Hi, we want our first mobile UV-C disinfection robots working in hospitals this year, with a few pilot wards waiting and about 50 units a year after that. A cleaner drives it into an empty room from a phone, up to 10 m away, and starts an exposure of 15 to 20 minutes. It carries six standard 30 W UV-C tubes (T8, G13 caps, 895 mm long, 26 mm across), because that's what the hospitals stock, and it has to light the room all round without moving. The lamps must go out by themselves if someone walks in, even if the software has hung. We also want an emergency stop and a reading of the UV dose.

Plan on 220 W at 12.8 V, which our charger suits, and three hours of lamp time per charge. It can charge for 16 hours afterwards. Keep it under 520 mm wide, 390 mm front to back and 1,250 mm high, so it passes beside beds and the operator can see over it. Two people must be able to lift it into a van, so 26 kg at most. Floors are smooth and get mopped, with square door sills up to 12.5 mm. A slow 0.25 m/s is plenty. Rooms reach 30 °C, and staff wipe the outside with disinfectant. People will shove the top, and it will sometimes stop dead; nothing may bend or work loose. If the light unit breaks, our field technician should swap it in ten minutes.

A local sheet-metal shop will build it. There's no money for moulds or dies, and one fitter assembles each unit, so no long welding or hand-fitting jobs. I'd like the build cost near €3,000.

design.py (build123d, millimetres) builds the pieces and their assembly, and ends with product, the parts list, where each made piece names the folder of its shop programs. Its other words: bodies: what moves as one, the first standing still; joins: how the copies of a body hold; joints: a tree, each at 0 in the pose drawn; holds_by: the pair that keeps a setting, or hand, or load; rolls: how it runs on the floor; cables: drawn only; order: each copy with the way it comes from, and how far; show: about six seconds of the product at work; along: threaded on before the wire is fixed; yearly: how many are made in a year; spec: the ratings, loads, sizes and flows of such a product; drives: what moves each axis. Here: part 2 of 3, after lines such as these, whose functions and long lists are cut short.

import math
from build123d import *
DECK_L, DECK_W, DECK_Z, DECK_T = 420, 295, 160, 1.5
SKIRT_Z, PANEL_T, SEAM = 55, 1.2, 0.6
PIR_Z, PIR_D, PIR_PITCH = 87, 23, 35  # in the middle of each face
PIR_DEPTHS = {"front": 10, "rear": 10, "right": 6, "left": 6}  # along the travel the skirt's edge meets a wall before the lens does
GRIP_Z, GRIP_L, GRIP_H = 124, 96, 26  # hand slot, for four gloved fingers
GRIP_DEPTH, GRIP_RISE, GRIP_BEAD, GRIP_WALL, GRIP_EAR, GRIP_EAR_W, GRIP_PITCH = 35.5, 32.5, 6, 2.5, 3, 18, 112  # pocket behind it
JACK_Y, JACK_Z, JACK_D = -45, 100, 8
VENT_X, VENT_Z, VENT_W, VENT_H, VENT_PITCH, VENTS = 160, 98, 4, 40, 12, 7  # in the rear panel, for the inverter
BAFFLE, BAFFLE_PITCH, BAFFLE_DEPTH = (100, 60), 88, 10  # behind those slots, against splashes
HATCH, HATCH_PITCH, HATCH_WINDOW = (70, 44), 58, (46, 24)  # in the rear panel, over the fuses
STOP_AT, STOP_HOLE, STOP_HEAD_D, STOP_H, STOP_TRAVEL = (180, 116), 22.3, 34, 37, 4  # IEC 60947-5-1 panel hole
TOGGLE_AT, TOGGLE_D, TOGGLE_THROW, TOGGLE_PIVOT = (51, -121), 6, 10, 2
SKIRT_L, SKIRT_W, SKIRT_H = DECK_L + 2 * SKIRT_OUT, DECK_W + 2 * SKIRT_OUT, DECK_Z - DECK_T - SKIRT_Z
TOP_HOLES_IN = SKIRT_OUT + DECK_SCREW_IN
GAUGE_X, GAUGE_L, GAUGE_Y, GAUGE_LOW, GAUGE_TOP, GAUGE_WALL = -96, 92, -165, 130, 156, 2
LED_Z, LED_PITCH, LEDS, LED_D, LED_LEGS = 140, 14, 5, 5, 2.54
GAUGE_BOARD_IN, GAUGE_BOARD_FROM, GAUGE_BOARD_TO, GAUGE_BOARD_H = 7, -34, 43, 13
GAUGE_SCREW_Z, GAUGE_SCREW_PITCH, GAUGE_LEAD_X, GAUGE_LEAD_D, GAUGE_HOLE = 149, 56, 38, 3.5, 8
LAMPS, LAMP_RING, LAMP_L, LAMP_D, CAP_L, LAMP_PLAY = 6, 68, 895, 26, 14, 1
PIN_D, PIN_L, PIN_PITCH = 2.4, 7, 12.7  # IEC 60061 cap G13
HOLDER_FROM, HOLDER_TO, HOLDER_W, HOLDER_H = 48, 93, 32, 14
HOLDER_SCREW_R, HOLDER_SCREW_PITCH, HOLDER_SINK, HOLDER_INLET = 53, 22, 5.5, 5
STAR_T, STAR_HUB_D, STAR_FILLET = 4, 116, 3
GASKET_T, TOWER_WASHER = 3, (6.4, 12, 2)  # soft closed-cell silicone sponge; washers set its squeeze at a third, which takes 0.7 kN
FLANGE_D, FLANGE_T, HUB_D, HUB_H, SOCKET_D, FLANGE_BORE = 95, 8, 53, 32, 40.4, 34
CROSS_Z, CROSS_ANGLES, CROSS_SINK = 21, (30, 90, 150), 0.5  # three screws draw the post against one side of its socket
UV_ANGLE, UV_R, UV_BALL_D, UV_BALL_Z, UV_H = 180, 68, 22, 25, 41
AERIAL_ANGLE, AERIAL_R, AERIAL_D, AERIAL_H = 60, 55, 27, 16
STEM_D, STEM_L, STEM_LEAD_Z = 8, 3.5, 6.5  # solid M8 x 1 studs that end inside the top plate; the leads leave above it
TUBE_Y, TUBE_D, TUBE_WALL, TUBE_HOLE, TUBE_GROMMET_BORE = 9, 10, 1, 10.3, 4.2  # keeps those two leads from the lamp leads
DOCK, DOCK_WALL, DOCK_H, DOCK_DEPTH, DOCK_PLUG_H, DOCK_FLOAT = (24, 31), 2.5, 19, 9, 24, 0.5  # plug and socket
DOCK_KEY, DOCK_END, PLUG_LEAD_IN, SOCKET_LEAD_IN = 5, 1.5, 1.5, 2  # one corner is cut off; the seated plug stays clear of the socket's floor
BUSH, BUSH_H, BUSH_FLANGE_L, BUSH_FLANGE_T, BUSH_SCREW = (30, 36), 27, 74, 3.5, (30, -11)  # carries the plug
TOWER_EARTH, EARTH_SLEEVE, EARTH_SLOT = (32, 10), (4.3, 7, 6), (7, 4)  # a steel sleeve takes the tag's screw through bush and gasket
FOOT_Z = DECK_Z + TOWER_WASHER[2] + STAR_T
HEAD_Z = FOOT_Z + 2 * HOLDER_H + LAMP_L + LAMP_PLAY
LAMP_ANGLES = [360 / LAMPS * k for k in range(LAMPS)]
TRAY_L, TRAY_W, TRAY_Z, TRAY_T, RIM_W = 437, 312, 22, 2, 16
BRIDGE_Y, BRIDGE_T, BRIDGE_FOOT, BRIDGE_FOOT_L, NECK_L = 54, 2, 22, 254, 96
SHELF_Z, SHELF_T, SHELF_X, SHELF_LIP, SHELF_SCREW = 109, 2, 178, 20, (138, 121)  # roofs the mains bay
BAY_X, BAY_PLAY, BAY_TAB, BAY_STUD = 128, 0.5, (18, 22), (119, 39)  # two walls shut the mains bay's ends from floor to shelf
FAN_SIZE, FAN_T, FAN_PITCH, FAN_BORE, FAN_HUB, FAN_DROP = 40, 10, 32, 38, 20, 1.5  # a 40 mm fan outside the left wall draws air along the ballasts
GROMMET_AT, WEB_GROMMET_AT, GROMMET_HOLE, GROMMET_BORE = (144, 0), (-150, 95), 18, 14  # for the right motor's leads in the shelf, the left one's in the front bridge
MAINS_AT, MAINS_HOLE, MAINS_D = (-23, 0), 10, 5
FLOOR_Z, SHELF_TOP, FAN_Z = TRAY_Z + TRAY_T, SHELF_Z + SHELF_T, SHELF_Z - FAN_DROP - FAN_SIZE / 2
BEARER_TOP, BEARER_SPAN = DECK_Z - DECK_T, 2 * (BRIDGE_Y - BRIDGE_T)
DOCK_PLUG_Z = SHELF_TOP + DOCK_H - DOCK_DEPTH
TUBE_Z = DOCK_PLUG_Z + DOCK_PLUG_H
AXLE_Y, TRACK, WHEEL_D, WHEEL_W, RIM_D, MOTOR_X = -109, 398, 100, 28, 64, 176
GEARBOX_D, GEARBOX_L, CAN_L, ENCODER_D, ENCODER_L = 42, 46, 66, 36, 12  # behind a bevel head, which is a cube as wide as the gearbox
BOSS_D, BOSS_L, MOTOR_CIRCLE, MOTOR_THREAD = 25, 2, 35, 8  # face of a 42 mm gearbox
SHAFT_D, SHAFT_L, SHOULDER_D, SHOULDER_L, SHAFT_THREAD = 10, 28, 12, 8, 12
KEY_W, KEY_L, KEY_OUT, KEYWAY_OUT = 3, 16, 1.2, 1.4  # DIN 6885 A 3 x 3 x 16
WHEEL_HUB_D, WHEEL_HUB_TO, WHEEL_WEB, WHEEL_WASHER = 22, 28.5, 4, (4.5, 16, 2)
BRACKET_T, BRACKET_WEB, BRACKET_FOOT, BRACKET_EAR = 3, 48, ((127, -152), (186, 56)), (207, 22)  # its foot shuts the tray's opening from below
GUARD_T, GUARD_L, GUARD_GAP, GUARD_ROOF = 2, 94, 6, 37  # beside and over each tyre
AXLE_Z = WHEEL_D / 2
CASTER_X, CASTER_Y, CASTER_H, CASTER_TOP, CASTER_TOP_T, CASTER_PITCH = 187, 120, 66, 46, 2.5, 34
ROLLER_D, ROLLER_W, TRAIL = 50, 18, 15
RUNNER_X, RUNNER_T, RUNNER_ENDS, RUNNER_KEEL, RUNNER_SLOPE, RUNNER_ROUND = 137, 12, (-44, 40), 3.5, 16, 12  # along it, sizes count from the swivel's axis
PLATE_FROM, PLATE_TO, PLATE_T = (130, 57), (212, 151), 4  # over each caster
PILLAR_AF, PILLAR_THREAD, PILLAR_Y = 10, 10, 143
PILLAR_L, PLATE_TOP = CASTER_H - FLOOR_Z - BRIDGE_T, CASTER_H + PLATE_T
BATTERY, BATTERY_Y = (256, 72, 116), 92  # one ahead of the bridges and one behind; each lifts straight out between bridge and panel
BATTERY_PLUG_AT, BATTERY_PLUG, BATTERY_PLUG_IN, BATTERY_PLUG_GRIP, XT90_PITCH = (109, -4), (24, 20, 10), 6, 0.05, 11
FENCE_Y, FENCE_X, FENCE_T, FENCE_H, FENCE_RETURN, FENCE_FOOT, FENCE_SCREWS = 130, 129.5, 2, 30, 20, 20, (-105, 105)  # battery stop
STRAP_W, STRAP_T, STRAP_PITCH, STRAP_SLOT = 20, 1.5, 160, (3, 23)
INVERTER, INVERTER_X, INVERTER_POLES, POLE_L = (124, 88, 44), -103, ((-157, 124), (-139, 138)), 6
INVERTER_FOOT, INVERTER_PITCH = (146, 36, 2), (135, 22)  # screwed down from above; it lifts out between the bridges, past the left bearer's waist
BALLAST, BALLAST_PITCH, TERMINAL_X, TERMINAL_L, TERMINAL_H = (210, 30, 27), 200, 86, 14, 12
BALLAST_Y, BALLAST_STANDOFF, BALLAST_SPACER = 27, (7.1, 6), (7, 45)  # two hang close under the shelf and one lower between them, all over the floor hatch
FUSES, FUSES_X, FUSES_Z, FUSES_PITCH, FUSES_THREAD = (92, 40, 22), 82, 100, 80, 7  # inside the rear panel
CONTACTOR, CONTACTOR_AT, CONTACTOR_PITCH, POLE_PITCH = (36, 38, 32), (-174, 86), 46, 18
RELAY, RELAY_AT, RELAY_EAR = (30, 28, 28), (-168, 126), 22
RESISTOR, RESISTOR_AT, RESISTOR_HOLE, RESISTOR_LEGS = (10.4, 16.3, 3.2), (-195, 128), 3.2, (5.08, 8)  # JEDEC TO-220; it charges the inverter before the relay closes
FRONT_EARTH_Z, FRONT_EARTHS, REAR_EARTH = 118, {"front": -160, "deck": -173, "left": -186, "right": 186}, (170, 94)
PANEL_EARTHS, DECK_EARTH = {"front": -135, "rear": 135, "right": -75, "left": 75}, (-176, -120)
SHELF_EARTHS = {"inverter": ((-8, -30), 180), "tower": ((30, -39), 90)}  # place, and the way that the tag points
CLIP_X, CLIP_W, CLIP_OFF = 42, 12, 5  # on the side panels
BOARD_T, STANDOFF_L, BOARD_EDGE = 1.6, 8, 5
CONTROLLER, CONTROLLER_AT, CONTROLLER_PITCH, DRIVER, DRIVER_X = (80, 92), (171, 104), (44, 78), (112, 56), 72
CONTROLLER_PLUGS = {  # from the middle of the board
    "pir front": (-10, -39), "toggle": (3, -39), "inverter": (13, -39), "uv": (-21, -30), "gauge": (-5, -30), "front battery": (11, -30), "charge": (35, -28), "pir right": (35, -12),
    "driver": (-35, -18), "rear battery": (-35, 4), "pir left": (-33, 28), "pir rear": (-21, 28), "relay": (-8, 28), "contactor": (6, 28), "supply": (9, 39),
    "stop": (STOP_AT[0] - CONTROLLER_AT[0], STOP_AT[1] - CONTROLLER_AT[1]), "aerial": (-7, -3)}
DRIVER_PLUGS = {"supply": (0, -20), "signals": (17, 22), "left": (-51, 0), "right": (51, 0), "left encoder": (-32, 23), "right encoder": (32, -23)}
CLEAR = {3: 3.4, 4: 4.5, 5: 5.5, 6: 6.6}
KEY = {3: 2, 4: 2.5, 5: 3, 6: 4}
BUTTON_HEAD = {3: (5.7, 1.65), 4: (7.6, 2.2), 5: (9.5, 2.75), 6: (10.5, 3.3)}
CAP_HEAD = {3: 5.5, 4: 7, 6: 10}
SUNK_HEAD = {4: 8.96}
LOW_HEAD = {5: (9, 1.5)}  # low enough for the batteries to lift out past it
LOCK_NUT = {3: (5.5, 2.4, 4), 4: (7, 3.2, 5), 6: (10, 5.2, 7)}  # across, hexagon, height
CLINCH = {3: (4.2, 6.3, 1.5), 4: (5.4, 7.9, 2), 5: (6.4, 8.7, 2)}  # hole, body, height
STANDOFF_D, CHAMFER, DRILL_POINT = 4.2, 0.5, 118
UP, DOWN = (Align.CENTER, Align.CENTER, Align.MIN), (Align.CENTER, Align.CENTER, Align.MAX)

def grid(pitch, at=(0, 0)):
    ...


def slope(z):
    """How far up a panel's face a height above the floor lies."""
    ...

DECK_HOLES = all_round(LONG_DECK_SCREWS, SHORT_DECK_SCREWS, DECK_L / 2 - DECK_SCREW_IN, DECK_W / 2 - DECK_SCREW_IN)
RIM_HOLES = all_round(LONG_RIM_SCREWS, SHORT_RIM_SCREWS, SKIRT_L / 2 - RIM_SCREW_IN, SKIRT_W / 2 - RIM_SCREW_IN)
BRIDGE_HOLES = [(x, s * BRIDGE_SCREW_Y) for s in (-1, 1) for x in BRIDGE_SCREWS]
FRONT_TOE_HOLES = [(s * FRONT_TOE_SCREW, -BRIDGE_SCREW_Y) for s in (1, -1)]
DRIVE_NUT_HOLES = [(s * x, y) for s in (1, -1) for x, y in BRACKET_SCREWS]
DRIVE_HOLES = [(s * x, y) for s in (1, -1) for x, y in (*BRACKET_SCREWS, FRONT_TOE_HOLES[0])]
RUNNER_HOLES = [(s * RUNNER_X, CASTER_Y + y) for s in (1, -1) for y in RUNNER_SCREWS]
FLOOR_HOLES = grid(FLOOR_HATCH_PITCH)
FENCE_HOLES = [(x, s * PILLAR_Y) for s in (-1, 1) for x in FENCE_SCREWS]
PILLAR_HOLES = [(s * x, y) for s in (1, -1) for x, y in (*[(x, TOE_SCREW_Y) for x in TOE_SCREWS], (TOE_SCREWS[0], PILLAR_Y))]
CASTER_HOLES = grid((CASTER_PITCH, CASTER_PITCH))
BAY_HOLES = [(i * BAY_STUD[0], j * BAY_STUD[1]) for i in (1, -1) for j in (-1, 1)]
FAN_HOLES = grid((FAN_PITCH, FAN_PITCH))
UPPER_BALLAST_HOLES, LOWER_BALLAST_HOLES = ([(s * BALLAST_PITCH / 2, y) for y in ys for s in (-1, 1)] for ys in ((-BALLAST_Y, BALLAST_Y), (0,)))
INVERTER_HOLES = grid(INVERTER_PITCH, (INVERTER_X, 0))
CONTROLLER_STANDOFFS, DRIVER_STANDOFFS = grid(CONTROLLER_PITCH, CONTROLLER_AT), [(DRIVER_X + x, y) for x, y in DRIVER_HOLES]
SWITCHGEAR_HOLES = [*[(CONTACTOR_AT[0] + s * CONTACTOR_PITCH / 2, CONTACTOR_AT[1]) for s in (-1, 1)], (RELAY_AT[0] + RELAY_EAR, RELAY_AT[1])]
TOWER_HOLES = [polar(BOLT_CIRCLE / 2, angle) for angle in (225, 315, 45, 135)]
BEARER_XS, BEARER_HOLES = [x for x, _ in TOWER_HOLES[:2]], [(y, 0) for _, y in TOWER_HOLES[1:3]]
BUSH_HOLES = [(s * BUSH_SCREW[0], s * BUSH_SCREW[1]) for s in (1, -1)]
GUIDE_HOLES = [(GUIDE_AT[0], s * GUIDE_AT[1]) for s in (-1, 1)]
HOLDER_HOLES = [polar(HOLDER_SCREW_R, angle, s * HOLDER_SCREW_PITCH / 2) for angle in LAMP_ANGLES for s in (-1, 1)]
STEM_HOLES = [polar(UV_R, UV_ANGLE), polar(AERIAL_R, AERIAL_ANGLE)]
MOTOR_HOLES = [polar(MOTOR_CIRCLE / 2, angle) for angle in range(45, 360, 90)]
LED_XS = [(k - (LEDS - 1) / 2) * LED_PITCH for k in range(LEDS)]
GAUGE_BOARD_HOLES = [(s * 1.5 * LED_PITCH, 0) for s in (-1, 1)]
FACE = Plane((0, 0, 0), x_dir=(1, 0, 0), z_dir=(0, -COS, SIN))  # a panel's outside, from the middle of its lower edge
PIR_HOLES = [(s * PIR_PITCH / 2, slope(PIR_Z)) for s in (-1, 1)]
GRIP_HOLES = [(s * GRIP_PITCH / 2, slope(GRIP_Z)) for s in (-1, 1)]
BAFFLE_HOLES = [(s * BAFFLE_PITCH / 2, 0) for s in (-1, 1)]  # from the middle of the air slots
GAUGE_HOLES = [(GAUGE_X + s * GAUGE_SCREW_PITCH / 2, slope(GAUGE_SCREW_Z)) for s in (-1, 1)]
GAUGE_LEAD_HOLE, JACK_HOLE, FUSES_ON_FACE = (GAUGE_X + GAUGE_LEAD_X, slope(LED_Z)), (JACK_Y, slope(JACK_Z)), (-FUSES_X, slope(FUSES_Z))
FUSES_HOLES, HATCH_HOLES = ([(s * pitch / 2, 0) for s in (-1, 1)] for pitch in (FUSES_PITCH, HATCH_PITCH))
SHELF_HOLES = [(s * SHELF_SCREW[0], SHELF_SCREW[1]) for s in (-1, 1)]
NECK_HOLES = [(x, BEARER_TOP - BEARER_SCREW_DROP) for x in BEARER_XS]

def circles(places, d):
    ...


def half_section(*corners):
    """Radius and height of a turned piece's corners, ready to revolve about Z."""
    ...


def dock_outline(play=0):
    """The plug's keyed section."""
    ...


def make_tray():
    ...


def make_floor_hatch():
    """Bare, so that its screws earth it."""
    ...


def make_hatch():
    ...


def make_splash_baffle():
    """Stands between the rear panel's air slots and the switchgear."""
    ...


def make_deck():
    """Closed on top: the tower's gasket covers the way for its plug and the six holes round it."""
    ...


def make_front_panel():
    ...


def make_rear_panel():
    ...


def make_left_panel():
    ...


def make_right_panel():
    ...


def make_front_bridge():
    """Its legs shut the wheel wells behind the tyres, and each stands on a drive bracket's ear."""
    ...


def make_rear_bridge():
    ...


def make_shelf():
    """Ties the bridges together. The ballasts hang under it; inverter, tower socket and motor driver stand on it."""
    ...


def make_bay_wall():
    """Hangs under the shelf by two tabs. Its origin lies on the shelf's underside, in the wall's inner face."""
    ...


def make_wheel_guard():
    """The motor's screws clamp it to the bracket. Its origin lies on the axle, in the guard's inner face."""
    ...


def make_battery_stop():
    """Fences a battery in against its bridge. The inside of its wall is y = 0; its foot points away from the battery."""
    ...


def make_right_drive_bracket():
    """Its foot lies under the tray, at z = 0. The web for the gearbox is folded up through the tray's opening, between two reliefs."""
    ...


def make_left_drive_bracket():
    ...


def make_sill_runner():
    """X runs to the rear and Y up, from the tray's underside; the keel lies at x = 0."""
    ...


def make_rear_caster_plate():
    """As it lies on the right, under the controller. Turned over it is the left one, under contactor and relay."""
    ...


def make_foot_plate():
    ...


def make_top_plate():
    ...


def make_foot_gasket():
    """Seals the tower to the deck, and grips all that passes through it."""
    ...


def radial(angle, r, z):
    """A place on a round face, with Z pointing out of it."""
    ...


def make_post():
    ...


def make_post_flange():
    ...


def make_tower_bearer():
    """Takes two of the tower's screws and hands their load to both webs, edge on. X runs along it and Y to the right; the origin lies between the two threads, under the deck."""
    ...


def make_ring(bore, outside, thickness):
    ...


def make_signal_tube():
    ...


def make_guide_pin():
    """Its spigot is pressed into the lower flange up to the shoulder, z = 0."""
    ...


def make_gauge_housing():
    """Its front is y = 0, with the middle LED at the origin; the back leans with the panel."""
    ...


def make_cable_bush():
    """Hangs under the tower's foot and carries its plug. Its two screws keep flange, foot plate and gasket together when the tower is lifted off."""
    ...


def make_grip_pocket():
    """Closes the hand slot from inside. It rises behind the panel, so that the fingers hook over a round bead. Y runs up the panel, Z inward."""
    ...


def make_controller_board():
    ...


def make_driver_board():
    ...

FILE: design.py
def make_gauge_board():
    with BuildPart() as part:
        with BuildSketch():
            with Locations(((GAUGE_BOARD_FROM + GAUGE_BOARD_TO) / 2, 0)):
                Rectangle(GAUGE_BOARD_TO - GAUGE_BOARD_FROM, GAUGE_BOARD_H)
            add(circles(GAUGE_BOARD_HOLES, 2.4), mode=Mode.SUBTRACT)
            add(circles([(x, s * LED_LEGS / 2) for x in LED_XS for s in (-1, 1)], 0.9), mode=Mode.SUBTRACT)
        extrude(amount=BOARD_T)
    return part.part


# ================================================================ Bought units
def make_lamp():
    with BuildPart() as glass:
        Cylinder(LAMP_D / 2, LAMP_L - 2 * CAP_L, align=UP)
    return glass.part


def make_lamp_cap():
    with BuildPart() as cap:
        Cylinder(LAMP_D / 2 - 0.3, CAP_L, align=UP)
        fillet(cap.edges().sort_by(Axis.Z)[0], 1)
        with GridLocations(0, PIN_PITCH, 1, 2):
            Cylinder(PIN_D / 2, PIN_L, align=DOWN)
    return cap.part


def make_lamp_holder():
    """G13 holder; X points away from the post. The pins come in through the slot and are turned a quarter, until they click into its sprung contacts."""
    with BuildPart() as holder:
        with BuildSketch():
            SlotOverall(2 * HOLDER_TO, HOLDER_W)
            split(bisect_by=Plane.YZ.offset(HOLDER_FROM))
        extrude(amount=HOLDER_H)
        fillet(holder.faces().sort_by(Axis.Z)[-1].edges().sort_by(Axis.X)[1:], 2)
        with BuildSketch(Plane.XY.offset(HOLDER_H)), Locations((LAMP_RING, 0)):
            Circle((PIN_PITCH + PIN_D) / 2)
            Circle((PIN_PITCH - PIN_D) / 2, mode=Mode.SUBTRACT)
            with Locations((-PIN_PITCH / 2, 0)):
                Rectangle(HOLDER_TO, PIN_D + 0.4, align=(Align.MIN, Align.CENTER))
        extrude(amount=-PIN_L - 0.5, mode=Mode.SUBTRACT)
        with Locations((HOLDER_FROM, 0)):  # inlet for its lead
            Box(2 * HOLDER_INLET, HOLDER_INLET, HOLDER_INLET, align=UP, mode=Mode.SUBTRACT)
        with Locations(*[(x, y, HOLDER_H) for x, y in HOLDER_HOLES[:2]]):
            CounterBoreHole(CLEAR[3] / 2, 3, HOLDER_SINK)
    return holder.part


def make_uv_sensor():
    with BuildPart() as sensor:
        revolve(half_section((0, -STEM_L), (STEM_D / 2, -STEM_L), (STEM_D / 2, 0), (6, 0), (6, 3), (4.5, 4), (4.5, 9), (9, UV_BALL_Z - 6), (0, UV_BALL_Z - 6)), Axis.Z)
        with Locations((0, 0, UV_BALL_Z)):
            Sphere(UV_BALL_D / 2)
        split(bisect_by=Plane.XY.offset(UV_H - 8), keep=Keep.BOTTOM)
    return sensor.part


def make_dome(d, height):
    with BuildPart() as dome:
        with BuildSketch(Plane.XZ):
            with BuildLine():
                Polyline((0, height), (0, 0), (d / 2, 0), (d / 2, height - d / 2))
                RadiusArc((d / 2, height - d / 2), (0, height), -d / 2)
            make_face()
        revolve(axis=Axis.Z)
    return dome.part


def make_aerial():
    with BuildPart() as aerial:
        Cylinder(AERIAL_D / 2, AERIAL_H, align=UP)
        fillet(aerial.edges().sort_by(Axis.Z)[-1], 7)
        chamfer(aerial.edges().sort_by(Axis.Z)[0], 2)
        Cylinder(STEM_D / 2, STEM_L, align=DOWN)
    return aerial.part


def make_tube_grommet():
    bore, plug = TUBE_GROMMET_BORE / 2, TUBE_D / 2 - TUBE_WALL
    with BuildPart() as grommet:
        revolve(half_section((bore, -5), (plug - 0.5, -5), (plug, -4), (plug, 0), (TUBE_D / 2 + 2, 0), (TUBE_D / 2 + 1, 1.5), (bore, 1.5)), Axis.Z)
    return grommet.part


def make_tower_plug():
    with BuildPart() as plug:
        extrude(dock_outline(), DOCK_PLUG_H)
        chamfer(plug.faces().sort_by(Axis.Z)[0].edges(), PLUG_LEAD_IN)
    return plug.part


def make_tower_socket():
    """Snaps into the shelf, where it floats to find the plug."""
    with BuildPart() as socket:
        Box(*[size + 2 * DOCK_WALL for size in DOCK], DOCK_H, align=UP)
        extrude(Plane.XY.offset(DOCK_H) * dock_outline(0.2), -DOCK_DEPTH - DOCK_END, mode=Mode.SUBTRACT)
        chamfer(socket.faces().sort_by(Axis.Z)[-1].inner_wires()[0].edges(), SOCKET_LEAD_IN)
        Box(*DOCK, 2 * SHELF_T, align=DOWN)
        barb = DOCK[0] / 2 + DOCK_FLOAT + 0.7
        with BuildSketch(Plane.XZ):
            Polygon((-barb, -SHELF_T), (-DOCK[0] / 2, -2 * SHELF_T), (DOCK[0] / 2, -2 * SHELF_T), (barb, -SHELF_T), align=None)
        extrude(amount=DOCK[1] / 4, both=True)
    return socket.part


PIR_LEAD = (20, 8, -BOARD_T - 2.2)


def make_pir_module():
    """Its front is z = 0; the lens stands on it, and its plug lies behind it."""
    with BuildPart() as module:
        with BuildSketch():
            RectangleRounded(PIR_PITCH + 7, 26, 1.5)
            add(circles([(x, 0) for x, _ in PIR_HOLES], 3.2), mode=Mode.SUBTRACT)
        extrude(amount=-BOARD_T)
        with Locations((PIR_LEAD[0] - 5, PIR_LEAD[1], -BOARD_T)):
            Box(10, 8, 4.4, align=DOWN)
        with Locations((0, 0, -BOARD_T)):
            Box(10, 4, 1.6, align=DOWN)
            with Locations((-6, -8), (2, -8), (-8, 8)):
                Cylinder(2.5, 4, align=DOWN)
    return module.part


def make_stop_switch():
    with BuildPart() as switch:
        revolve(half_section((0, -38), (10, -38), (10, -14), (11, -14), (11, 0), (14, 0), (14, 4), (12, 6), (11, 6), (11, 20), (5, 20), (5, 4), (0, 4)), Axis.Z)
        with Locations((0, 0, -38)):
            Box(10, 6, 6, align=DOWN)
    return switch.part


def make_stop_button():
    with BuildPart() as button:
        with Locations((0, 0, STOP_H)):
            Cylinder(STOP_HEAD_D / 2, 17, align=DOWN)
        fillet(button.edges().sort_by(Axis.Z)[-1], 5)
        with Locations((0, 0, STOP_H - 17)):
            Cylinder(11.3, STOP_TRAVEL, align=UP, mode=Mode.SUBTRACT)
            with PolarLocations(STOP_HEAD_D / 2 + 1.2, 12):  # finger grooves, for twisting it free
                Cylinder(2, 11, align=UP, mode=Mode.SUBTRACT)
        with Locations((0, 0, 9)):
            Cylinder(4.95, 16, align=UP)
    return button.part


TOGGLE_TAIL = DECK_T + 15


def make_toggle_switch():
    with BuildPart() as switch:
        with Locations((0, 0, -DECK_T)):
            Box(13, 8, 10, align=DOWN)
            Box(10, 1, TOGGLE_TAIL - DECK_T, align=DOWN)
            Cylinder(TOGGLE_D / 2, DECK_T + 4, align=UP)
        with Locations((0, 0, TOGGLE_PIVOT)):
            Sphere(1.85, mode=Mode.SUBTRACT)
            Cone(1, 2, 2, align=UP, mode=Mode.SUBTRACT)
    return switch.part


def make_toggle_lever():
    with BuildPart() as lever:
        Sphere(1.8)
        Cone(0.9, 1.2, 10, align=UP)
        fillet(lever.edges().sort_by(Axis.Z)[-1], 0.8)
    return lever.part


def make_jack():
    with BuildPart() as jack:
        revolve(half_section((0, -13), (3.25, -13), (3.25, -8), (4, -8), (4, 0), (5, 0), (5, 2), (2.8, 2), (2.8, -7), (1, -7), (1, 0), (0, 0)), Axis.Z)
    return jack.part


PLUG_LEAD = (0, -20, 7)


def make_charging_plug():
    with BuildPart() as plug:
        with Locations((0, 0, 2)):
            Cylinder(5, 10, align=UP)
            fillet(plug.edges().sort_by(Axis.Z)[-1], 2)
            Cylinder(2.78, 8.5, align=DOWN)
            Cylinder(1.02, 8.5, align=DOWN, mode=Mode.SUBTRACT)
        with Locations(Location((0, 0, PLUG_LEAD[2]), (90, 0, 0))):
            Cone(4.2, 3, -PLUG_LEAD[1], align=UP)
    return plug.part


def make_led():
    with BuildPart() as led:
        add(make_dome(LED_D, 8.6))
        Cylinder(2.9, 1, align=UP)
        with GridLocations(LED_LEGS, 0, 2, 1):
            Box(0.5, 0.5, 4, align=DOWN)
    return led.part


MOTOR_END = GEARBOX_D / 2 + GEARBOX_L + CAN_L + ENCODER_L


def make_gearmotor():
    """The output shaft, along Z, runs in two ball bearings in the bevel head. Planetary gearbox, motor and encoder follow in one line, along X."""
    line = Plane.YZ.shift_origin((0, 0, -GEARBOX_D / 2))
    with BuildPart() as motor:
        Box(GEARBOX_D, GEARBOX_D, GEARBOX_D, align=DOWN)
        fillet(motor.edges().filter_by(Axis.Z), 3)
        for d, end in ((GEARBOX_D - CHAMFER, MOTOR_END - ENCODER_L - CAN_L), (GEARBOX_D - 3 * CHAMFER, MOTOR_END - ENCODER_L), (ENCODER_D, MOTOR_END)):
            extrude(line * circles([(0, 0)], d), end)
        fillet(motor.edges().sort_by(Axis.X)[-1], 1)
        Cylinder(BOSS_D / 2, BOSS_L, align=UP)
        chamfer(motor.edges().sort_by(Axis.Z)[-1], CHAMFER)
        with Locations((0, 0, BOSS_L)):
            Cylinder(SHOULDER_D / 2 + 0.02, BOSS_L + GEARBOX_D - MOTOR_THREAD, align=DOWN, mode=Mode.SUBTRACT)
        extrude(circles(MOTOR_HOLES, 4), -MOTOR_THREAD, mode=Mode.SUBTRACT)
    return motor.part


def make_motor_shaft():
    """With its key, and an M4 hole in its end."""
    r, back = SHAFT_D / 2 - 0.01, 0.1 - GEARBOX_D + MOTOR_THREAD
    with BuildPart() as shaft:
        revolve(half_section(
            (0, back), (SHOULDER_D / 2, back), (SHOULDER_D / 2, SHOULDER_L), (r, SHOULDER_L), (r, SHAFT_L - CHAMFER), (r - CHAMFER, SHAFT_L), (2, SHAFT_L),
            (2, SHAFT_L - SHAFT_THREAD), (0, SHAFT_L - SHAFT_THREAD)), Axis.Z)
        with BuildSketch(Plane.XZ.offset(-SHAFT_D / 2 - KEY_OUT)), Locations((0, (SHOULDER_L + SHAFT_L) / 2)):
            SlotOverall(KEY_L, KEY_W, rotation=90)
        extrude(amount=KEY_W)
    return shaft.part


def make_pillar(d, across, length):
    """A hexagon spacer, tapped at both ends."""
    with BuildPart() as pillar:
        extrude(hexagon(across), length)
        with Locations(Pos(0, 0, length), Rot(180, 0, 0)):
            Hole(d / 2, PILLAR_THREAD)
    return pillar.part


WHEEL_FROM = TRACK / 2 - WHEEL_W / 2 - MOTOR_X


def make_wheel():
    bore, hub, rim, to, web = SHAFT_D / 2, WHEEL_HUB_D / 2, RIM_D / 2, WHEEL_FROM + WHEEL_W, WHEEL_HUB_TO - WHEEL_WEB
    with BuildPart() as wheel:
        revolve(half_section(
            (bore + 0.3, SHOULDER_L), (hub, SHOULDER_L), (hub, web), (rim - 3, web), (rim - 3, WHEEL_FROM), (rim, WHEEL_FROM),
            (rim, to), (rim - 3, to), (rim - 3, WHEEL_HUB_TO), (bore, WHEEL_HUB_TO), (bore, SHOULDER_L + 0.3)), Axis.Z)
        Box(KEY_W + 0.02, bore + KEYWAY_OUT, to, align=(Align.CENTER, Align.MIN, Align.MIN), mode=Mode.SUBTRACT)
        with PolarLocations((hub + rim - 3) / 2, 6):
            Hole(5, 2 * to)
    return wheel.part


def make_tyre():
    """Foamed and soft, so that both tyres grip on an uneven floor and wrap over a sill's edge."""
    # It stands 2 further out where it bears no weight; drawn round, at its rolling diameter
    with BuildPart() as tyre:
        with Locations((0, 0, WHEEL_FROM)):
            Cylinder(WHEEL_D / 2, WHEEL_W, align=UP)
        fillet(tyre.edges().filter_by(GeomType.CIRCLE), 5)
        Hole(RIM_D / 2, WHEEL_D)
    return tyre.part


def make_caster_head():
    """The caster's head and fork share their origin: the swivel's axis on the floor."""
    with BuildPart() as head:
        with BuildSketch(Plane.XY.offset(CASTER_H)):
            RectangleRounded(CASTER_TOP, CASTER_TOP, 5)
            add(circles(CASTER_HOLES, CLEAR[4]), mode=Mode.SUBTRACT)
        extrude(amount=-CASTER_TOP_T)
        under = CASTER_H - CASTER_TOP_T
        revolve(half_section((0, under), (17, under), (17, under - 4), (4, under - 4), (4, under - 8.1), (7, under - 8.1), (6, under - 10), (0, under - 10)), Axis.Z)
    return head.part


def make_caster_fork():
    top, axle, inside = CASTER_H - CASTER_TOP_T - 4.05, ROLLER_D / 2, ROLLER_W / 2 + 0.5
    with BuildPart() as fork:
        with Locations((0, 0, top)):
            Cylinder(17, 4, align=DOWN)
            Hole(4.05)
        with BuildSketch(Plane.YZ.offset(inside), Plane.YZ.offset(-inside - 2)):
            Polygon((-12, top - 2), (-12, top - 8), (TRAIL - 6, axle - 3), (TRAIL + 6, axle + 3), (12, top - 2), align=None)
            with Locations((TRAIL, axle)):
                Circle(7)
        extrude(amount=2)
        pin = Plane.YZ.shift_origin((0, TRAIL, axle))
        extrude(pin * circles([(0, 0)], 5.9), inside + 3, both=True)
    return fork.part


def make_caster_wheel():
    with BuildPart() as wheel:
        Cylinder(ROLLER_D / 2, ROLLER_W)
        fillet(wheel.edges().filter_by(GeomType.CIRCLE), 4)
        Hole(3)
        with BuildSketch(Plane.XY.offset(ROLLER_W / 2 - 3), Plane.XY.offset(-ROLLER_W / 2)):
            Circle(17)
            Circle(7, mode=Mode.SUBTRACT)
        extrude(amount=3, mode=Mode.SUBTRACT)
    return wheel.part


def make_battery():
    """Its socket lies on top and opens to +Y."""
    wide, long, high = BATTERY_PLUG
    with BuildPart() as battery:
        Box(*BATTERY, align=UP)
        fillet(battery.edges().filter_by(Axis.Z), 4)
        chamfer(battery.faces().sort_by(Axis.Z)[-1].edges(), 1)
        with Locations((*BATTERY_PLUG_AT, BATTERY[2])):
            Box(wide + 2, long, high + 2, align=(Align.CENTER, Align.MAX, Align.MIN))
            with Locations((0, 0, 1 + high / 2)):
                Box(wide - 2, 2 * BATTERY_PLUG_IN, high - 2, mode=Mode.SUBTRACT)
    return battery.part


def make_battery_plug():
    wide, long, high = BATTERY_PLUG
    with BuildPart() as plug:
        Box(wide, long, high, align=(Align.CENTER, Align.MIN, Align.CENTER))
        chamfer(plug.edges().filter_by(Axis.Y), 2)
        Box(wide - 2, BATTERY_PLUG_IN, high - 2 + BATTERY_PLUG_GRIP, align=(Align.CENTER, Align.MAX, Align.CENTER))
    return plug.part


def make_strap():
    high = BATTERY[2] + TRAY_T
    with BuildPart() as strap:
        with BuildSketch(Plane.YZ), Locations((0, high / 2 - TRAY_T)):
            RectangleRounded(BATTERY[1] + 2 * STRAP_T, high + 2 * STRAP_T, STRAP_T)
            Rectangle(BATTERY[1], high, mode=Mode.SUBTRACT)
        extrude(amount=STRAP_W / 2, both=True)
        with Locations((0, 0, BATTERY[2] + STRAP_T)):
            Box(STRAP_W + 6, 36, 6, align=UP)
    return strap.part


def make_inverter():
    """Its two poles stand on its rear side; fan, mains outlet and remote input lie in its inner end."""
    length, width, high = INVERTER
    with BuildPart() as inverter:
        Box(*INVERTER, align=UP)
        chamfer(inverter.edges().filter_by(Axis.X), 3)
        with Locations((0, 0, high)), GridLocations(0, 8, 1, 9):  # cooling ribs
            Box(length - 20, 4, 3, align=DOWN, mode=Mode.SUBTRACT)
        with BuildSketch(Plane.YZ.offset(length / 2)), Locations((width / 4, high / 2)):
            Circle(18)
            Circle(8, mode=Mode.SUBTRACT)
        extrude(amount=-3, mode=Mode.SUBTRACT)
        extrude(Plane.XZ.offset(-width / 2) * circles([(x - INVERTER_X, z - SHELF_TOP) for x, z in INVERTER_POLES], 10), -POLE_L)
        with BuildSketch():
            RectangleRounded(*INVERTER_FOOT[:2], 3)
            add(circles(grid(INVERTER_PITCH), CLEAR[4]), mode=Mode.SUBTRACT)
        extrude(amount=INVERTER_FOOT[2])
    return inverter.part


def make_ballast():
    length, width, high = BALLAST
    with BuildPart() as ballast:
        Box(2 * TERMINAL_X - 18, width, high, align=UP)
        fillet(ballast.edges().filter_by(Axis.X).group_by(Axis.Z)[-1], 2)
        with BuildSketch():
            RectangleRounded(length, width, 3)
            add(circles(LOWER_BALLAST_HOLES, CLEAR[4]), mode=Mode.SUBTRACT)
        extrude(amount=1)
        with GridLocations(2 * TERMINAL_X, 0, 2, 1):
            Box(TERMINAL_L, width - 2, TERMINAL_H, align=UP)
    return ballast.part


def make_fan():
    """Its inlet face, z = 0, lies on the bay's wall; four struts carry its motor at the outlet."""
    with BuildPart() as fan:
        with BuildSketch():
            RectangleRounded(FAN_SIZE, FAN_SIZE, 4)
            Circle(FAN_BORE / 2, mode=Mode.SUBTRACT)
            add(circles(FAN_HOLES, CLEAR[3]), mode=Mode.SUBTRACT)
        extrude(amount=FAN_T)
        with Locations((0, 0, FAN_T)):
            Cylinder(FAN_HUB / 2, FAN_T - 1, align=DOWN)
            with PolarLocations(0, 2, angular_range=180):
                Box(FAN_SIZE - 1, 2, 1.5, align=DOWN)
        with Locations((0, 0, (FAN_T - 1) / 2)), PolarLocations(FAN_HUB / 2 + 3.5, 7):
            Box(9, 9, 0.8, rotation=(35, 0, 0))
    return fan.part

def make_fuse_block():
    """Its face, z = 0, lies against the panel, with the fuses sunk in it. Its terminals are shrouded, 18 apart, round its edges."""
    with BuildPart() as block:
        Box(*FUSES, align=DOWN)
        fillet(block.edges().filter_by(Axis.Z), 2)
        Box(*HATCH_WINDOW, 10, align=DOWN, mode=Mode.SUBTRACT)
        with Locations((0, 0, -1)), GridLocations(10, 0, 4, 1):  # ISO 8820-3 blade fuses
            Box(5, 19, 9, align=DOWN)
        extrude(circles(FUSES_HOLES + HATCH_HOLES, 4), -FUSES_THREAD, mode=Mode.SUBTRACT)
    return block.part


def make_contactor():
    with BuildPart() as contactor:
        Box(*CONTACTOR, align=UP)
        chamfer(contactor.faces().sort_by(Axis.Z)[-1].edges(), 2)
        with BuildSketch():
            SlotCenterToCenter(CONTACTOR_PITCH, 12)
            with GridLocations(CONTACTOR_PITCH, 0, 2, 1):
                Circle(CLEAR[4] / 2, mode=Mode.SUBTRACT)
        extrude(amount=3)
    return contactor.part


def make_relay():
    with BuildPart() as relay:
        Box(*RELAY, align=UP)
        fillet(relay.edges().filter_by(Axis.Z), 2)
        with BuildSketch():
            SlotCenterPoint((RELAY_EAR / 2, 0), (RELAY_EAR, 0), 14)
            add(circles([(RELAY_EAR, 0)], CLEAR[4]), mode=Mode.SUBTRACT)
        extrude(amount=3)
    return relay.part


def make_resistor():
    """Its origin lies under its screw; the legs point to -Y."""
    _, long, high = RESISTOR
    with BuildPart() as resistor:
        with Locations((0, RESISTOR_HOLE - long / 2)):
            Box(*RESISTOR, align=UP)
        with Locations((0, RESISTOR_HOLE - long, high / 2)), GridLocations(RESISTOR_LEGS[0], 0, 2, 1):
            Box(0.8, RESISTOR_LEGS[1], 0.6, align=(Align.CENTER, Align.MAX, Align.CENTER))
        Hole(RESISTOR_HOLE / 2)
    return resistor.part


def make_grommet(hole, bore, wall):
    r, lip = hole / 2, 1.5
    with BuildPart() as grommet:
        revolve(half_section((bore / 2, -lip), (r + lip, -lip), (r + lip, 0), (r, 0), (r, wall), (r + lip, wall), (r + lip, wall + lip), (bore / 2, wall + lip)), Axis.Z)
    return grommet.part


def make_cable_clip():
    with BuildPart() as clip:
        Box(CLIP_W, CLIP_W, 1.5, align=UP)
        with BuildSketch(Plane.YZ):
            with Locations((0, CLIP_OFF)):
                RectangleRounded(5.5, 2 * CLIP_OFF - 2, 1.5)
                Circle(1.3, mode=Mode.SUBTRACT)
                Rectangle(1.8, CLIP_OFF, align=(Align.CENTER, Align.MIN), mode=Mode.SUBTRACT)
        extrude(amount=CLIP_W / 4, both=True)
    return clip.part


TAG_END, TAG_T = 16, 0.8


def make_earth_tag():
    with BuildPart() as tag:
        with BuildSketch():
            Circle(4)
            Rectangle(TAG_END, 4, align=(Align.MIN, Align.CENTER))
            Circle(2.15, mode=Mode.SUBTRACT)
        extrude(amount=TAG_T)
        with Locations((TAG_END - 4, 0)):
            Box(8, 4, 4, align=UP)
    return tag.part


# ================================================================ Standard parts
def hexagon(across):
    with BuildSketch() as sketch:
        RegularPolygon(across / 2, 6, major_radius=False)
    return sketch.sketch


def shank(d, length):
    return [(0, -length), (0.38 * d, -length), (d / 2, 0.12 * d - length)]


def make_button_screw(d, length):
    head, high = BUTTON_HEAD[d]
    with BuildPart() as screw:
        with BuildSketch(Plane.XZ):
            with BuildLine():
                Polyline((0.35 * d, high), (0, high), *shank(d, length), (d / 2, 0), (head / 2, 0), (head / 2, 0.15 * high))
                RadiusArc((head / 2, 0.15 * high), (0.35 * d, high), -0.6 * head)
            make_face()
        revolve(axis=Axis.Z)
        extrude(Plane.XY.offset(high) * hexagon(KEY[d]), -0.6 * high, mode=Mode.SUBTRACT)
    return screw.part


def make_cap_screw(d, length):
    r = CAP_HEAD[d] / 2
    with BuildPart() as screw:
        revolve(half_section(*shank(d, length), (d / 2, 0), (r, 0), (r, 0.9 * d), (0.9 * r, d), (0, d)), Axis.Z)
        extrude(Plane.XY.offset(d) * hexagon(0.8 * d), -0.55 * d, mode=Mode.SUBTRACT)
    return screw.part


def make_low_screw(d, length):
    head, high = LOW_HEAD[d]
    with BuildPart() as screw:
        revolve(half_section(*shank(d, length), (d / 2, 0), (head / 2, 0), (head / 2, high - CHAMFER), (head / 2 - CHAMFER, high), (0, high)), Axis.Z)
        extrude(Plane.XY.offset(high) * hexagon(KEY[d]), -0.4 * d, mode=Mode.SUBTRACT)
    return screw.part


def make_sunk_screw(d, length):
    r = SUNK_HEAD[d] / 2
    with BuildPart() as screw:
        revolve(half_section(*shank(d, length), (d / 2, d / 2 - r), (r, 0), (0, 0)), Axis.Z)
        extrude(hexagon(KEY[d]), -0.44 * d, mode=Mode.SUBTRACT)
    return screw.part


def make_tapping_screw(d, length):
    r, high = 0.95 * d, 0.83 * d
    with BuildPart() as screw:
        revolve(half_section((0, -length), (0.1 * d, -length), (d / 2, 0.8 * d - length), (d / 2, 0), (r, 0), (r, 0.55 * high), (0.65 * r, high), (0, high)), Axis.Z)
        with Locations((0, 0, high)), PolarLocations(0, 2, angular_range=180):
            Box(d, 0.2 * d, high, mode=Mode.SUBTRACT)
    return screw.part


def make_clinch_nut(d):
    hole, body, high = CLINCH[d]
    with BuildPart() as nut:
        revolve(half_section((d / 2, -0.9), (hole / 2, -0.9), (hole / 2, 0), (body / 2, 0), (body / 2, high), (d / 2, high)), Axis.Z)
    return nut.part


def make_stud(d, length):
    with BuildPart() as stud:
        Cylinder(d / 2, length, align=UP)
        chamfer(stud.edges().sort_by(Axis.Z)[-1], 0.12 * d)
    return stud.part


def make_nut(d, across, high):
    with BuildPart() as nut:
        extrude(hexagon(across), high)
        Hole(d / 2)
    return nut.part


def make_lock_nut(d):
    across, flats, high = LOCK_NUT[d]
    with BuildPart() as nut:
        extrude(hexagon(across), flats)
        Cylinder(0.47 * across, high, align=UP)
        Hole(d / 2)
    return nut.part


# ================================================================ Places
FLIP, HALF_TURN, OVER = Rot(180, 0, 0), Rot(0, 0, 180), Rot(0, 180, 0)
PANELS = {side: Rot(0, 0, turn) * Pos(0, -size / 2, SKIRT_Z) for side, turn, size in (("front", 0, SKIRT_W), ("rear", 180, SKIRT_W), ("right", 90, SKIRT_L), ("left", 270, SKIRT_L))}
FACES = {side: place * FACE.location for side, place in PANELS.items()}
PIRS = {side: face * Pos(0, slope(PIR_Z), -PIR_DEPTHS[side]) * Rot(0, 0, 180 * (side == "left")) for side, face in FACES.items()}
ENDS, SIDES = [FACES["front"], FACES["rear"]], [FACES["right"], FACES["left"]]
CLIPS = {side: PIRS[side] * Pos(CLIP_X, PIR_LEAD[1], PIR_DEPTHS[side] - PANEL_T) * FLIP for side in ("right", "left")}
DRIVES = [Plane((s * MOTOR_X, AXLE_Y, AXLE_Z), x_dir=(0, 1, 0), z_dir=(s, 0, 0)).location for s in (1, -1)]
GUARDS = [Pos(s * (MOTOR_X + BRACKET_T), AXLE_Y, AXLE_Z) * turn for s, turn in ((1, Pos()), (-1, HALF_TURN))]
CASTERS = {"rear right": (CASTER_X, CASTER_Y), "rear left": (-CASTER_X, CASTER_Y)}
RUNNERS = [Plane.YZ.offset(s * RUNNER_X - RUNNER_T / 2).location * Pos(CASTER_Y, TRAY_Z) for s in (1, -1)]
FRONT_WEB = Plane.XZ.offset(BRIDGE_Y).location  # the outside of each bridge; Y is the height above the floor
REAR_WEB = HALF_TURN * FRONT_WEB
UPPER_BALLAST_Z, LOWER_BALLAST_Z = SHELF_TOP - BALLAST_STANDOFF[1], SHELF_Z - BALLAST_SPACER[1]
BALLASTS = [Pos(0, y, z) * FLIP for y, z in ((-BALLAST_Y, UPPER_BALLAST_Z), (BALLAST_Y, UPPER_BALLAST_Z), (0, LOWER_BALLAST_Z))]
FRAME_EARTHS = {**{name: FRONT_WEB * Pos(x, FRONT_EARTH_Z) * Rot(0, 0, 90) for name, x in FRONT_EARTHS.items()}, "rear": REAR_WEB * Pos(*REAR_EARTH) * Rot(0, 0, 90),
                **{name: Pos(*at, SHELF_TOP) * Rot(0, 0, turn) for name, (at, turn) in SHELF_EARTHS.items()}}
TOWER_TAG = Pos(*TOWER_EARTH, FOOT_Z - STAR_T - EARTH_SLEEVE[2]) * OVER
COVER_EARTHS = {**{side: PANELS[side] * Pos(x, TOP_HOLES_IN, SKIRT_H - PANEL_T) * Rot(0, 0, 180 * (x < 0)) * FLIP for side, x in PANEL_EARTHS.items()},
                "deck": Pos(*DECK_EARTH, DECK_Z - DECK_T) * Rot(0, 0, 90) * FLIP}
EARTHS = [*FRAME_EARTHS.values(), *COVER_EARTHS.values()]
EARTH_STUDS = [place * Pos(0, 0, -t) for place, t in zip(EARTHS, [BRIDGE_T] * len(FRAME_EARTHS) + [PANEL_T] * len(PANELS) + [DECK_T])]
BATTERIES = [Pos(0, s * BATTERY_Y, FLOOR_Z) for s in (-1, 1)]
BATTERY_PLUGS = [battery * Pos(*BATTERY_PLUG_AT, BATTERY[2] + 1 + BATTERY_PLUG[2] / 2) for battery in BATTERIES]
FUSE_HATCH = FACES["rear"] * Pos(*FUSES_ON_FACE)
FUSE_BLOCK = FUSE_HATCH * Pos(0, 0, -PANEL_T)
AIR_SLOTS = FACES["rear"] * Pos(VENT_X, slope(VENT_Z))
CONTROLLER_Z, DRIVER_Z = PLATE_TOP + STANDOFF_L, SHELF_TOP + STANDOFF_L
TOWER_ENDS = [Pos(0, 0, FOOT_Z), Pos(0, 0, HEAD_Z) * FLIP]
LAMP_PLACES = [Rot(0, 0, angle) * Pos(LAMP_RING, 0, FOOT_Z + HOLDER_H) for angle in LAMP_ANGLES]
GAUGE = Pos(GAUGE_X, GAUGE_Y, LED_Z)
GAUGE_BOARD = GAUGE * Plane.XZ.offset(-GAUGE_BOARD_IN - BOARD_T).location
LED_PLACES = [GAUGE_BOARD * Pos(x, 0, BOARD_T) * Rot(0, 0, 90) for x in LED_XS]
FAN = Pos(-BAY_X - SHELF_T, 0, FAN_Z) * Rot(0, -90, 0)
JACK = FACES["right"] * Pos(*JACK_HOLE)
PLUG = JACK * Rot(0, 0, -55)


def up(places, z, on=Pos()):
    return [on * Pos(x, y, z) for x, y in places]


def down(places, z, on=Pos()):
    return [place * FLIP for place in up(places, z, on)]


def spot(place, *at):
    return list((place * Pos(*at)).position)


if __name__ == "__main__":
    def copies(piece, places):
        return [place * piece for place in places]

    m3x6, m4x6, m4x8, m4x16, m5x8, m5x12 = (make_button_screw(*size) for size in ((3, 6), (4, 6), (4, 8), (4, 16), (5, 8), (5, 12)))
    m4_nut, m5_nut, m4_stud, m4_lock_nut = make_clinch_nut(4), make_clinch_nut(5), make_stud(4, 10), make_lock_nut(4)
    along = lambda places, z, turn=Pos(): [place * Pos(0, 0, z) * turn for place in places]
    led, under_deck, casters = make_led(), DECK_Z - DECK_T, up(CASTERS.values(), 0)
    assembly = Compound(children=[
        Pos(0, 0, TRAY_Z) * make_tray(),  # Tray-1
        PANELS["front"] * make_front_panel(),  # Front panel-1
        PANELS["rear"] * make_rear_panel(),  # Rear panel-1
        PANELS["right"] * make_right_panel(),  # Right panel-1
        PANELS["left"] * make_left_panel(),  # Left panel-1
        Pos(0, 0, under_deck) * make_deck(),  # Deck-1
        *copies(m4_nut, up(RIM_HOLES, SKIRT_Z + PANEL_T)),  # Rim nut
        *copies(m4x6, down(RIM_HOLES, SKIRT_Z - TRAY_T)),  # Rim screw
        *copies(m4_nut, down(DECK_HOLES, under_deck - PANEL_T)),  # Deck nut
        *copies(m4x6, up(DECK_HOLES, DECK_Z)),  # Deck screw
        *copies(make_grip_pocket(), [face * Pos(0, slope(GRIP_Z), -PANEL_T) * OVER for face in SIDES]),  # Grip pocket
        *copies(make_stud(3, 10), [p for face in SIDES for p in down(GRIP_HOLES, 0, face)]),  # Grip stud
        *copies(make_lock_nut(3), [p for face in SIDES for p in down(GRIP_HOLES, -PANEL_T - GRIP_EAR, face)]),  # Grip nut
        FUSE_HATCH * make_hatch(),  # Hatch-1
        *copies(m4x8, up(HATCH_HOLES, PANEL_T, FUSE_HATCH)),  # Hatch screw
        AIR_SLOTS * Pos(0, 0, -BAFFLE_DEPTH - PANEL_T) * make_splash_baffle(),  # Splash baffle-1
        *copies(make_ring(3, STANDOFF_D, BAFFLE_DEPTH), down(BAFFLE_HOLES, 0, AIR_SLOTS)),  # Baffle standoff
        *copies(m3x6, down(BAFFLE_HOLES, -BAFFLE_DEPTH - PANEL_T, AIR_SLOTS)),  # Baffle screw
        Pos(0, 0, TRAY_Z - SHELF_T) * make_floor_hatch(),  # Floor hatch-1
        *copies(m4_nut, up(FLOOR_HOLES, FLOOR_Z)),  # Floor nut
        *copies(m4x8, down(FLOOR_HOLES, TRAY_Z - SHELF_T)),  # Floor screw

        Pos(0, -BRIDGE_Y, FLOOR_Z) * make_front_bridge(),  # Front bridge-1
        HALF_TURN * Pos(0, -BRIDGE_Y, FLOOR_Z) * make_rear_bridge(),  # Rear bridge-1
        *copies(m5_nut, up(BRIDGE_HOLES, FLOOR_Z + BRIDGE_T)),  # Bridge nut
        *copies(m5x8, down(BRIDGE_HOLES, TRAY_Z)),  # Bridge screw
        *copies(make_tower_bearer(), [Pos(x, 0, BEARER_TOP) * Rot(0, 0, -90) for x in BEARER_XS]),  # Tower bearer
        *copies(make_low_screw(5, 12), [p for web in (FRONT_WEB, REAR_WEB) for p in up(NECK_HOLES, 0, web)]),  # Bearer screw
        Pos(0, 0, SHELF_Z) * make_shelf(),  # Shelf-1
        *copies(m4_nut, [p for web in (FRONT_WEB, REAR_WEB) for p in down(SHELF_HOLES, -BRIDGE_T - SHELF_T, web)]),  # Shelf nut
        *copies(m4x6, [p for web in (FRONT_WEB, REAR_WEB) for p in up(SHELF_HOLES, 0, web)]),  # Shelf screw
        *copies(make_bay_wall(), [turn * Pos(BAY_X, 0, SHELF_Z) for turn in (Pos(), HALF_TURN)]),  # Bay wall
        *copies(m4_stud, down(BAY_HOLES + LOWER_BALLAST_HOLES, SHELF_TOP)),  # Shelf stud
        *copies(m4_lock_nut, down(BAY_HOLES, SHELF_Z - SHELF_T)),  # Wall nut
        FAN * make_fan(),  # Fan-1
        *copies(make_clinch_nut(3), down(FAN_HOLES, -SHELF_T, FAN)),  # Fan nut
        *copies(make_button_screw(3, 16), up(FAN_HOLES, FAN_T, FAN)),  # Fan screw
        *copies(make_grommet(GROMMET_HOLE, GROMMET_BORE, SHELF_T), up([GROMMET_AT], SHELF_Z) + down([WEB_GROMMET_AT], 0, FRONT_WEB)),  # Grommet
        Pos(*MAINS_AT, SHELF_Z) * make_grommet(MAINS_HOLE, MAINS_D, SHELF_T),  # Mains grommet-1

        Pos(0, 0, TRAY_Z) * make_right_drive_bracket(),  # Right drive bracket-1
        Pos(0, 0, TRAY_Z) * make_left_drive_bracket(),  # Left drive bracket-1
        *copies(m5_nut, up(DRIVE_NUT_HOLES, FLOOR_Z) + up(FRONT_TOE_HOLES, FLOOR_Z + BRIDGE_T)),  # Drive nut
        *copies(make_button_screw(5, 10), down(DRIVE_HOLES, TRAY_Z - BRACKET_T)),  # Drive screw
        *copies(make_wheel_guard(), GUARDS),  # Wheel guard
        *copies(make_gearmotor(), DRIVES),  # Gearmotor
        *copies(make_motor_shaft(), DRIVES),  # Motor shaft
        *copies(make_button_screw(4, 12), [p for drive in DRIVES for p in up(MOTOR_HOLES, BRACKET_T + GUARD_T, drive)]),  # Motor screw
        *copies(make_wheel(), DRIVES),  # Wheel
        *copies(make_tyre(), DRIVES),  # Tyre
        *copies(make_ring(*WHEEL_WASHER), along(DRIVES, WHEEL_HUB_TO)),  # Wheel washer
        *copies(make_cap_screw(4, 12), along(DRIVES, WHEEL_HUB_TO + WHEEL_WASHER[2])),  # Wheel screw

        *copies(make_pillar(5, PILLAR_AF, PILLAR_L), up(PILLAR_HOLES, CASTER_H - PILLAR_L)),  # Pillar
        *copies(m5x12, down(PILLAR_HOLES, TRAY_Z)),  # Pillar screw
        *copies(make_rear_caster_plate(), [Pos(0, 0, CASTER_H), Pos(0, 0, PLATE_TOP) * OVER]),  # Rear caster plate
        *copies(m5x12, up(PILLAR_HOLES, PLATE_TOP)),  # Plate screw
        *copies(make_caster_head(), casters),  # Caster head
        *copies(make_caster_fork(), casters),  # Caster fork
        *copies(make_caster_wheel(), [caster * Pos(0, TRAIL, ROLLER_D / 2) * Rot(0, 90, 0) for caster in casters]),  # Caster wheel
        *copies(m4x6, [p for caster in casters for p in down(CASTER_HOLES, CASTER_H - CASTER_TOP_T, caster)]),  # Caster screw
        *copies(make_sill_runner(), RUNNERS),  # Sill runner
        *copies(make_tapping_screw(2.9, 9.5), up(RUNNER_HOLES, FLOOR_Z)),  # Runner screw

        *copies(make_battery(), BATTERIES),  # Battery
        *copies(make_battery_plug(), BATTERY_PLUGS),  # Battery plug
        *copies(make_strap(), [battery * Pos(s * STRAP_PITCH / 2, 0) for battery in BATTERIES for s in (-1, 1)]),  # Battery strap
        *copies(make_battery_stop(), [turn * Pos(0, FENCE_Y, FLOOR_Z) for turn in (HALF_TURN, Pos())]),  # Battery stop
        *copies(m5_nut, up(FENCE_HOLES, FLOOR_Z + FENCE_T)),  # Battery stop nut
        *copies(m5x8, down(FENCE_HOLES, TRAY_Z)),  # Battery stop screw
        Pos(INVERTER_X, 0, SHELF_TOP) * make_inverter(),  # Inverter-1
        *copies(m4_nut, down(INVERTER_HOLES, SHELF_Z)),  # Inverter nut
        *copies(m4x6, up(INVERTER_HOLES, SHELF_TOP + INVERTER_FOOT[2])),  # Inverter screw
        *copies(make_ballast(), BALLASTS),  # Ballast
        *copies(make_ring(4, *BALLAST_STANDOFF), down(UPPER_BALLAST_HOLES, SHELF_TOP)),  # Ballast standoff
        *copies(make_pillar(4, *BALLAST_SPACER), up(LOWER_BALLAST_HOLES, LOWER_BALLAST_Z)),  # Ballast spacer
        *copies(m4x6, [p for ballast in BALLASTS for p in up(LOWER_BALLAST_HOLES, 1, ballast)]),  # Ballast screw
        FUSE_BLOCK * make_fuse_block(),  # Fuse block-1
        *copies(m4x6, up(FUSES_HOLES, 0, FUSE_HATCH)),  # Fuse block screw
        Pos(*CONTACTOR_AT, PLATE_TOP) * make_contactor(),  # Contactor-1
        Pos(*RELAY_AT, PLATE_TOP) * make_relay(),  # Inverter relay-1
        *copies(m4x8, up(SWITCHGEAR_HOLES, PLATE_TOP + 3)),  # Switchgear screw
        Pos(*RESISTOR_AT, PLATE_TOP) * make_resistor(),  # Precharge resistor-1
        Pos(*RESISTOR_AT, PLATE_TOP + RESISTOR[2]) * m3x6,  # Resistor screw-1
        *copies(m4_stud, EARTH_STUDS[:-1]),  # Earth stud
        EARTH_STUDS[-1] * m4_stud,  # Deck stud-1
        *copies(make_earth_tag(), [*EARTHS, TOWER_TAG]),  # Earth tag
        *copies(m4_lock_nut, along(EARTHS, TAG_T)),  # Earth nut
        *copies(make_cable_clip(), CLIPS.values()),  # Cable clip
        Pos(*CONTROLLER_AT, CONTROLLER_Z) * make_controller_board(),  # Controller board-1
        Pos(DRIVER_X, 0, DRIVER_Z) * make_driver_board(),  # Driver board-1
        *copies(make_ring(3, STANDOFF_D, PLATE_T + STANDOFF_L), up(CONTROLLER_STANDOFFS, CASTER_H)),  # Board standoff
        *copies(make_ring(3, STANDOFF_D, SHELF_T + STANDOFF_L), up(DRIVER_STANDOFFS, SHELF_Z)),  # Shelf standoff
        *copies(m3x6, up(CONTROLLER_STANDOFFS, CONTROLLER_Z + BOARD_T) + up(DRIVER_STANDOFFS, DRIVER_Z + BOARD_T)),  # Board screw

        *copies(make_pir_module(), PIRS.values()),  # PIR module
        *copies(make_dome(PIR_D, 17), PIRS.values()),  # PIR lens
        *copies(make_ring(3, STANDOFF_D, PIR_DEPTHS["front"]), [p for face in ENDS for p in down(PIR_HOLES, 0, face)]),  # Long standoff
        *copies(make_ring(3, STANDOFF_D, PIR_DEPTHS["right"]), [p for face in SIDES for p in down(PIR_HOLES, 0, face)]),  # PIR standoff
        *copies(m3x6, [p for side, face in FACES.items() for p in down(PIR_HOLES, -PIR_DEPTHS[side] - BOARD_T, face)]),  # PIR screw
        GAUGE * make_gauge_housing(),  # Gauge housing-1
        GAUGE_BOARD * make_gauge_board(),  # Gauge board-1
        *copies(led, LED_PLACES[:3]),  # Red LED
        *copies(led, LED_PLACES[3:]),  # Green LED
        *copies(make_tapping_screw(2.2, 6.5), down(GAUGE_BOARD_HOLES, 0, GAUGE_BOARD)),  # Gauge board screw
        *copies(make_tapping_screw(2.9, 9.5), down(GAUGE_HOLES, -PANEL_T, FACES["front"])),  # Gauge screw
        *copies(make_grommet(GAUGE_HOLE, GAUGE_LEAD_D, PANEL_T), down([GAUGE_LEAD_HOLE], 0, FACES["front"])),  # Gauge grommet
        JACK * make_jack(),  # Charging socket-1
        JACK * Pos(0, 0, -PANEL_T) * FLIP * make_nut(JACK_D, 13, 4),  # Socket nut-1
        PLUG * make_charging_plug(),  # Charging plug-1
        Pos(*STOP_AT, DECK_Z) * make_stop_switch(),  # Stop switch-1
        Pos(*STOP_AT, DECK_Z) * make_stop_button(),  # Stop button-1
        Pos(*STOP_AT, under_deck) * FLIP * make_nut(22, 25, 4),  # Stop nut-1
        Pos(*TOGGLE_AT, DECK_Z) * make_toggle_switch(),  # Toggle switch-1
        Pos(*TOGGLE_AT, DECK_Z + TOGGLE_PIVOT) * Rot(-TOGGLE_THROW, 0, 0) * make_toggle_lever(),  # Toggle lever-1
        Pos(*TOGGLE_AT, DECK_Z) * make_nut(TOGGLE_D, 8, 2),  # Toggle nut-1

        Pos(0, 0, SHELF_TOP) * make_tower_socket(),  # Tower socket-1
        Pos(0, 0, DOCK_PLUG_Z) * make_tower_plug(),  # Tower plug-1
        Pos(0, 0, DECK_Z) * make_cable_bush(),  # Cable bush-1
        *copies(m4x16, down(BUSH_HOLES, DECK_Z - BUSH_FLANGE_T)),  # Bush screw
        TOWER_TAG * FLIP * make_ring(*EARTH_SLEEVE),  # Earth sleeve-1
        TOWER_TAG * Pos(0, 0, TAG_T) * m4x16,  # Earth screw-1
        *copies(make_guide_pin(), up(GUIDE_HOLES, FOOT_Z)),  # Guide pin
        Pos(0, 0, DECK_Z) * make_foot_gasket(),  # Foot gasket-1
        *copies(make_ring(*TOWER_WASHER), up(TOWER_HOLES + BUSH_HOLES, DECK_Z)),  # Tower washer
        Pos(0, 0, FOOT_Z - STAR_T) * make_foot_plate(),  # Foot plate-1
        *copies(make_post_flange(), TOWER_ENDS),  # Post flange
        *copies(make_cap_screw(6, 30), up(TOWER_HOLES, FOOT_Z + FLANGE_T)),  # Tower screw
        Pos(0, 0, FOOT_Z + FLANGE_T) * make_post(),  # Post-1
        *copies(make_sunk_screw(4, 10), [end * radial(angle, HUB_D / 2 - CROSS_SINK, CROSS_Z) for end in TOWER_ENDS for angle in CROSS_ANGLES]),  # Post screw
        Pos(0, TUBE_Y, TUBE_Z) * make_signal_tube(),  # Signal tube-1
        Pos(0, TUBE_Y, HEAD_Z + STAR_T) * make_tube_grommet(),  # Tube grommet-1
        Pos(0, 0, HEAD_Z) * make_top_plate(),  # Top plate-1
        *copies(make_button_screw(6, 20), up(TOWER_HOLES, HEAD_Z + STAR_T)),  # Top screw
        *copies(make_lock_nut(6), down(TOWER_HOLES, HEAD_Z - FLANGE_T)),  # Top nut
        Pos(*STEM_HOLES[0], HEAD_Z + STAR_T) * make_uv_sensor(),  # UV sensor-1
        Pos(*STEM_HOLES[0], HEAD_Z + STAR_T + UV_H - 8) * make_dome(12, 8),  # UV diffuser-1
        Pos(*STEM_HOLES[1], HEAD_Z + STAR_T) * make_aerial(),  # Aerial-1

        *copies(make_lamp_holder(), [Rot(0, 0, angle) * end for end in TOWER_ENDS for angle in LAMP_ANGLES]),  # Lamp holder
        *copies(make_cap_screw(3, 12), [p for end in TOWER_ENDS for p in up(HOLDER_HOLES, HOLDER_H - HOLDER_SINK, end)]),  # Holder screw
        *copies(make_lamp(), along(LAMP_PLACES, CAP_L)),  # Lamp
        *copies(make_lamp_cap(), [place * end for place in LAMP_PLACES for end in (Pos(), Pos(0, 0, LAMP_L) * FLIP)]),  # Lamp cap
    ])


# ================================================================ Wiring
def lead(d, colour, *corners):
    """A cable along straight runs, bent at each corner to a little over three diameters."""
    points = [Vector(*corner) for corner in corners]
    ways = [(b - a).normalized() for a, b in zip(points, points[1:])]
    through = [(points[0], ways[0])]
    for corner, into, out in zip(points[1:], ways, ways[1:]):
        back = 3.2 * d * math.tan(math.radians(into.get_angle(out)) / 2)
        through += [(corner - into * back, into), (corner + out * back, out)]
    through.append((points[-1], ways[-1]))
    return {"d": d, "finish": f"{colour} plastic", "through": [["frame", [round(v, 2) for v in p], [round(v, 4) for v in way]] for p, way in through]}


def dropped(corners, x, y, z):
    """The last corner's height is kept as far as a terminal that is entered from above."""
    return [*corners, (x, y, corners[-1][2]), (x, y, z)]


def to_controller(name, *corners):
    return dropped(corners, *[a + b for a, b in zip(CONTROLLER_AT, CONTROLLER_PLUGS[name])], CONTROLLER_Z + BOARD_T)


def to_driver(name, *corners, aside=0):
    return dropped(corners, DRIVER_X + DRIVER_PLUGS[name][0] + aside, DRIVER_PLUGS[name][1], DRIVER_Z + BOARD_T)


def fuse_way(k, level, deep=11):
    """In line with the fuse block's terminal k, counted from the right: so far up or down the panel from its middle."""
    return spot(FUSE_BLOCK, (k - 2) * POLE_PITCH, level, -deep)
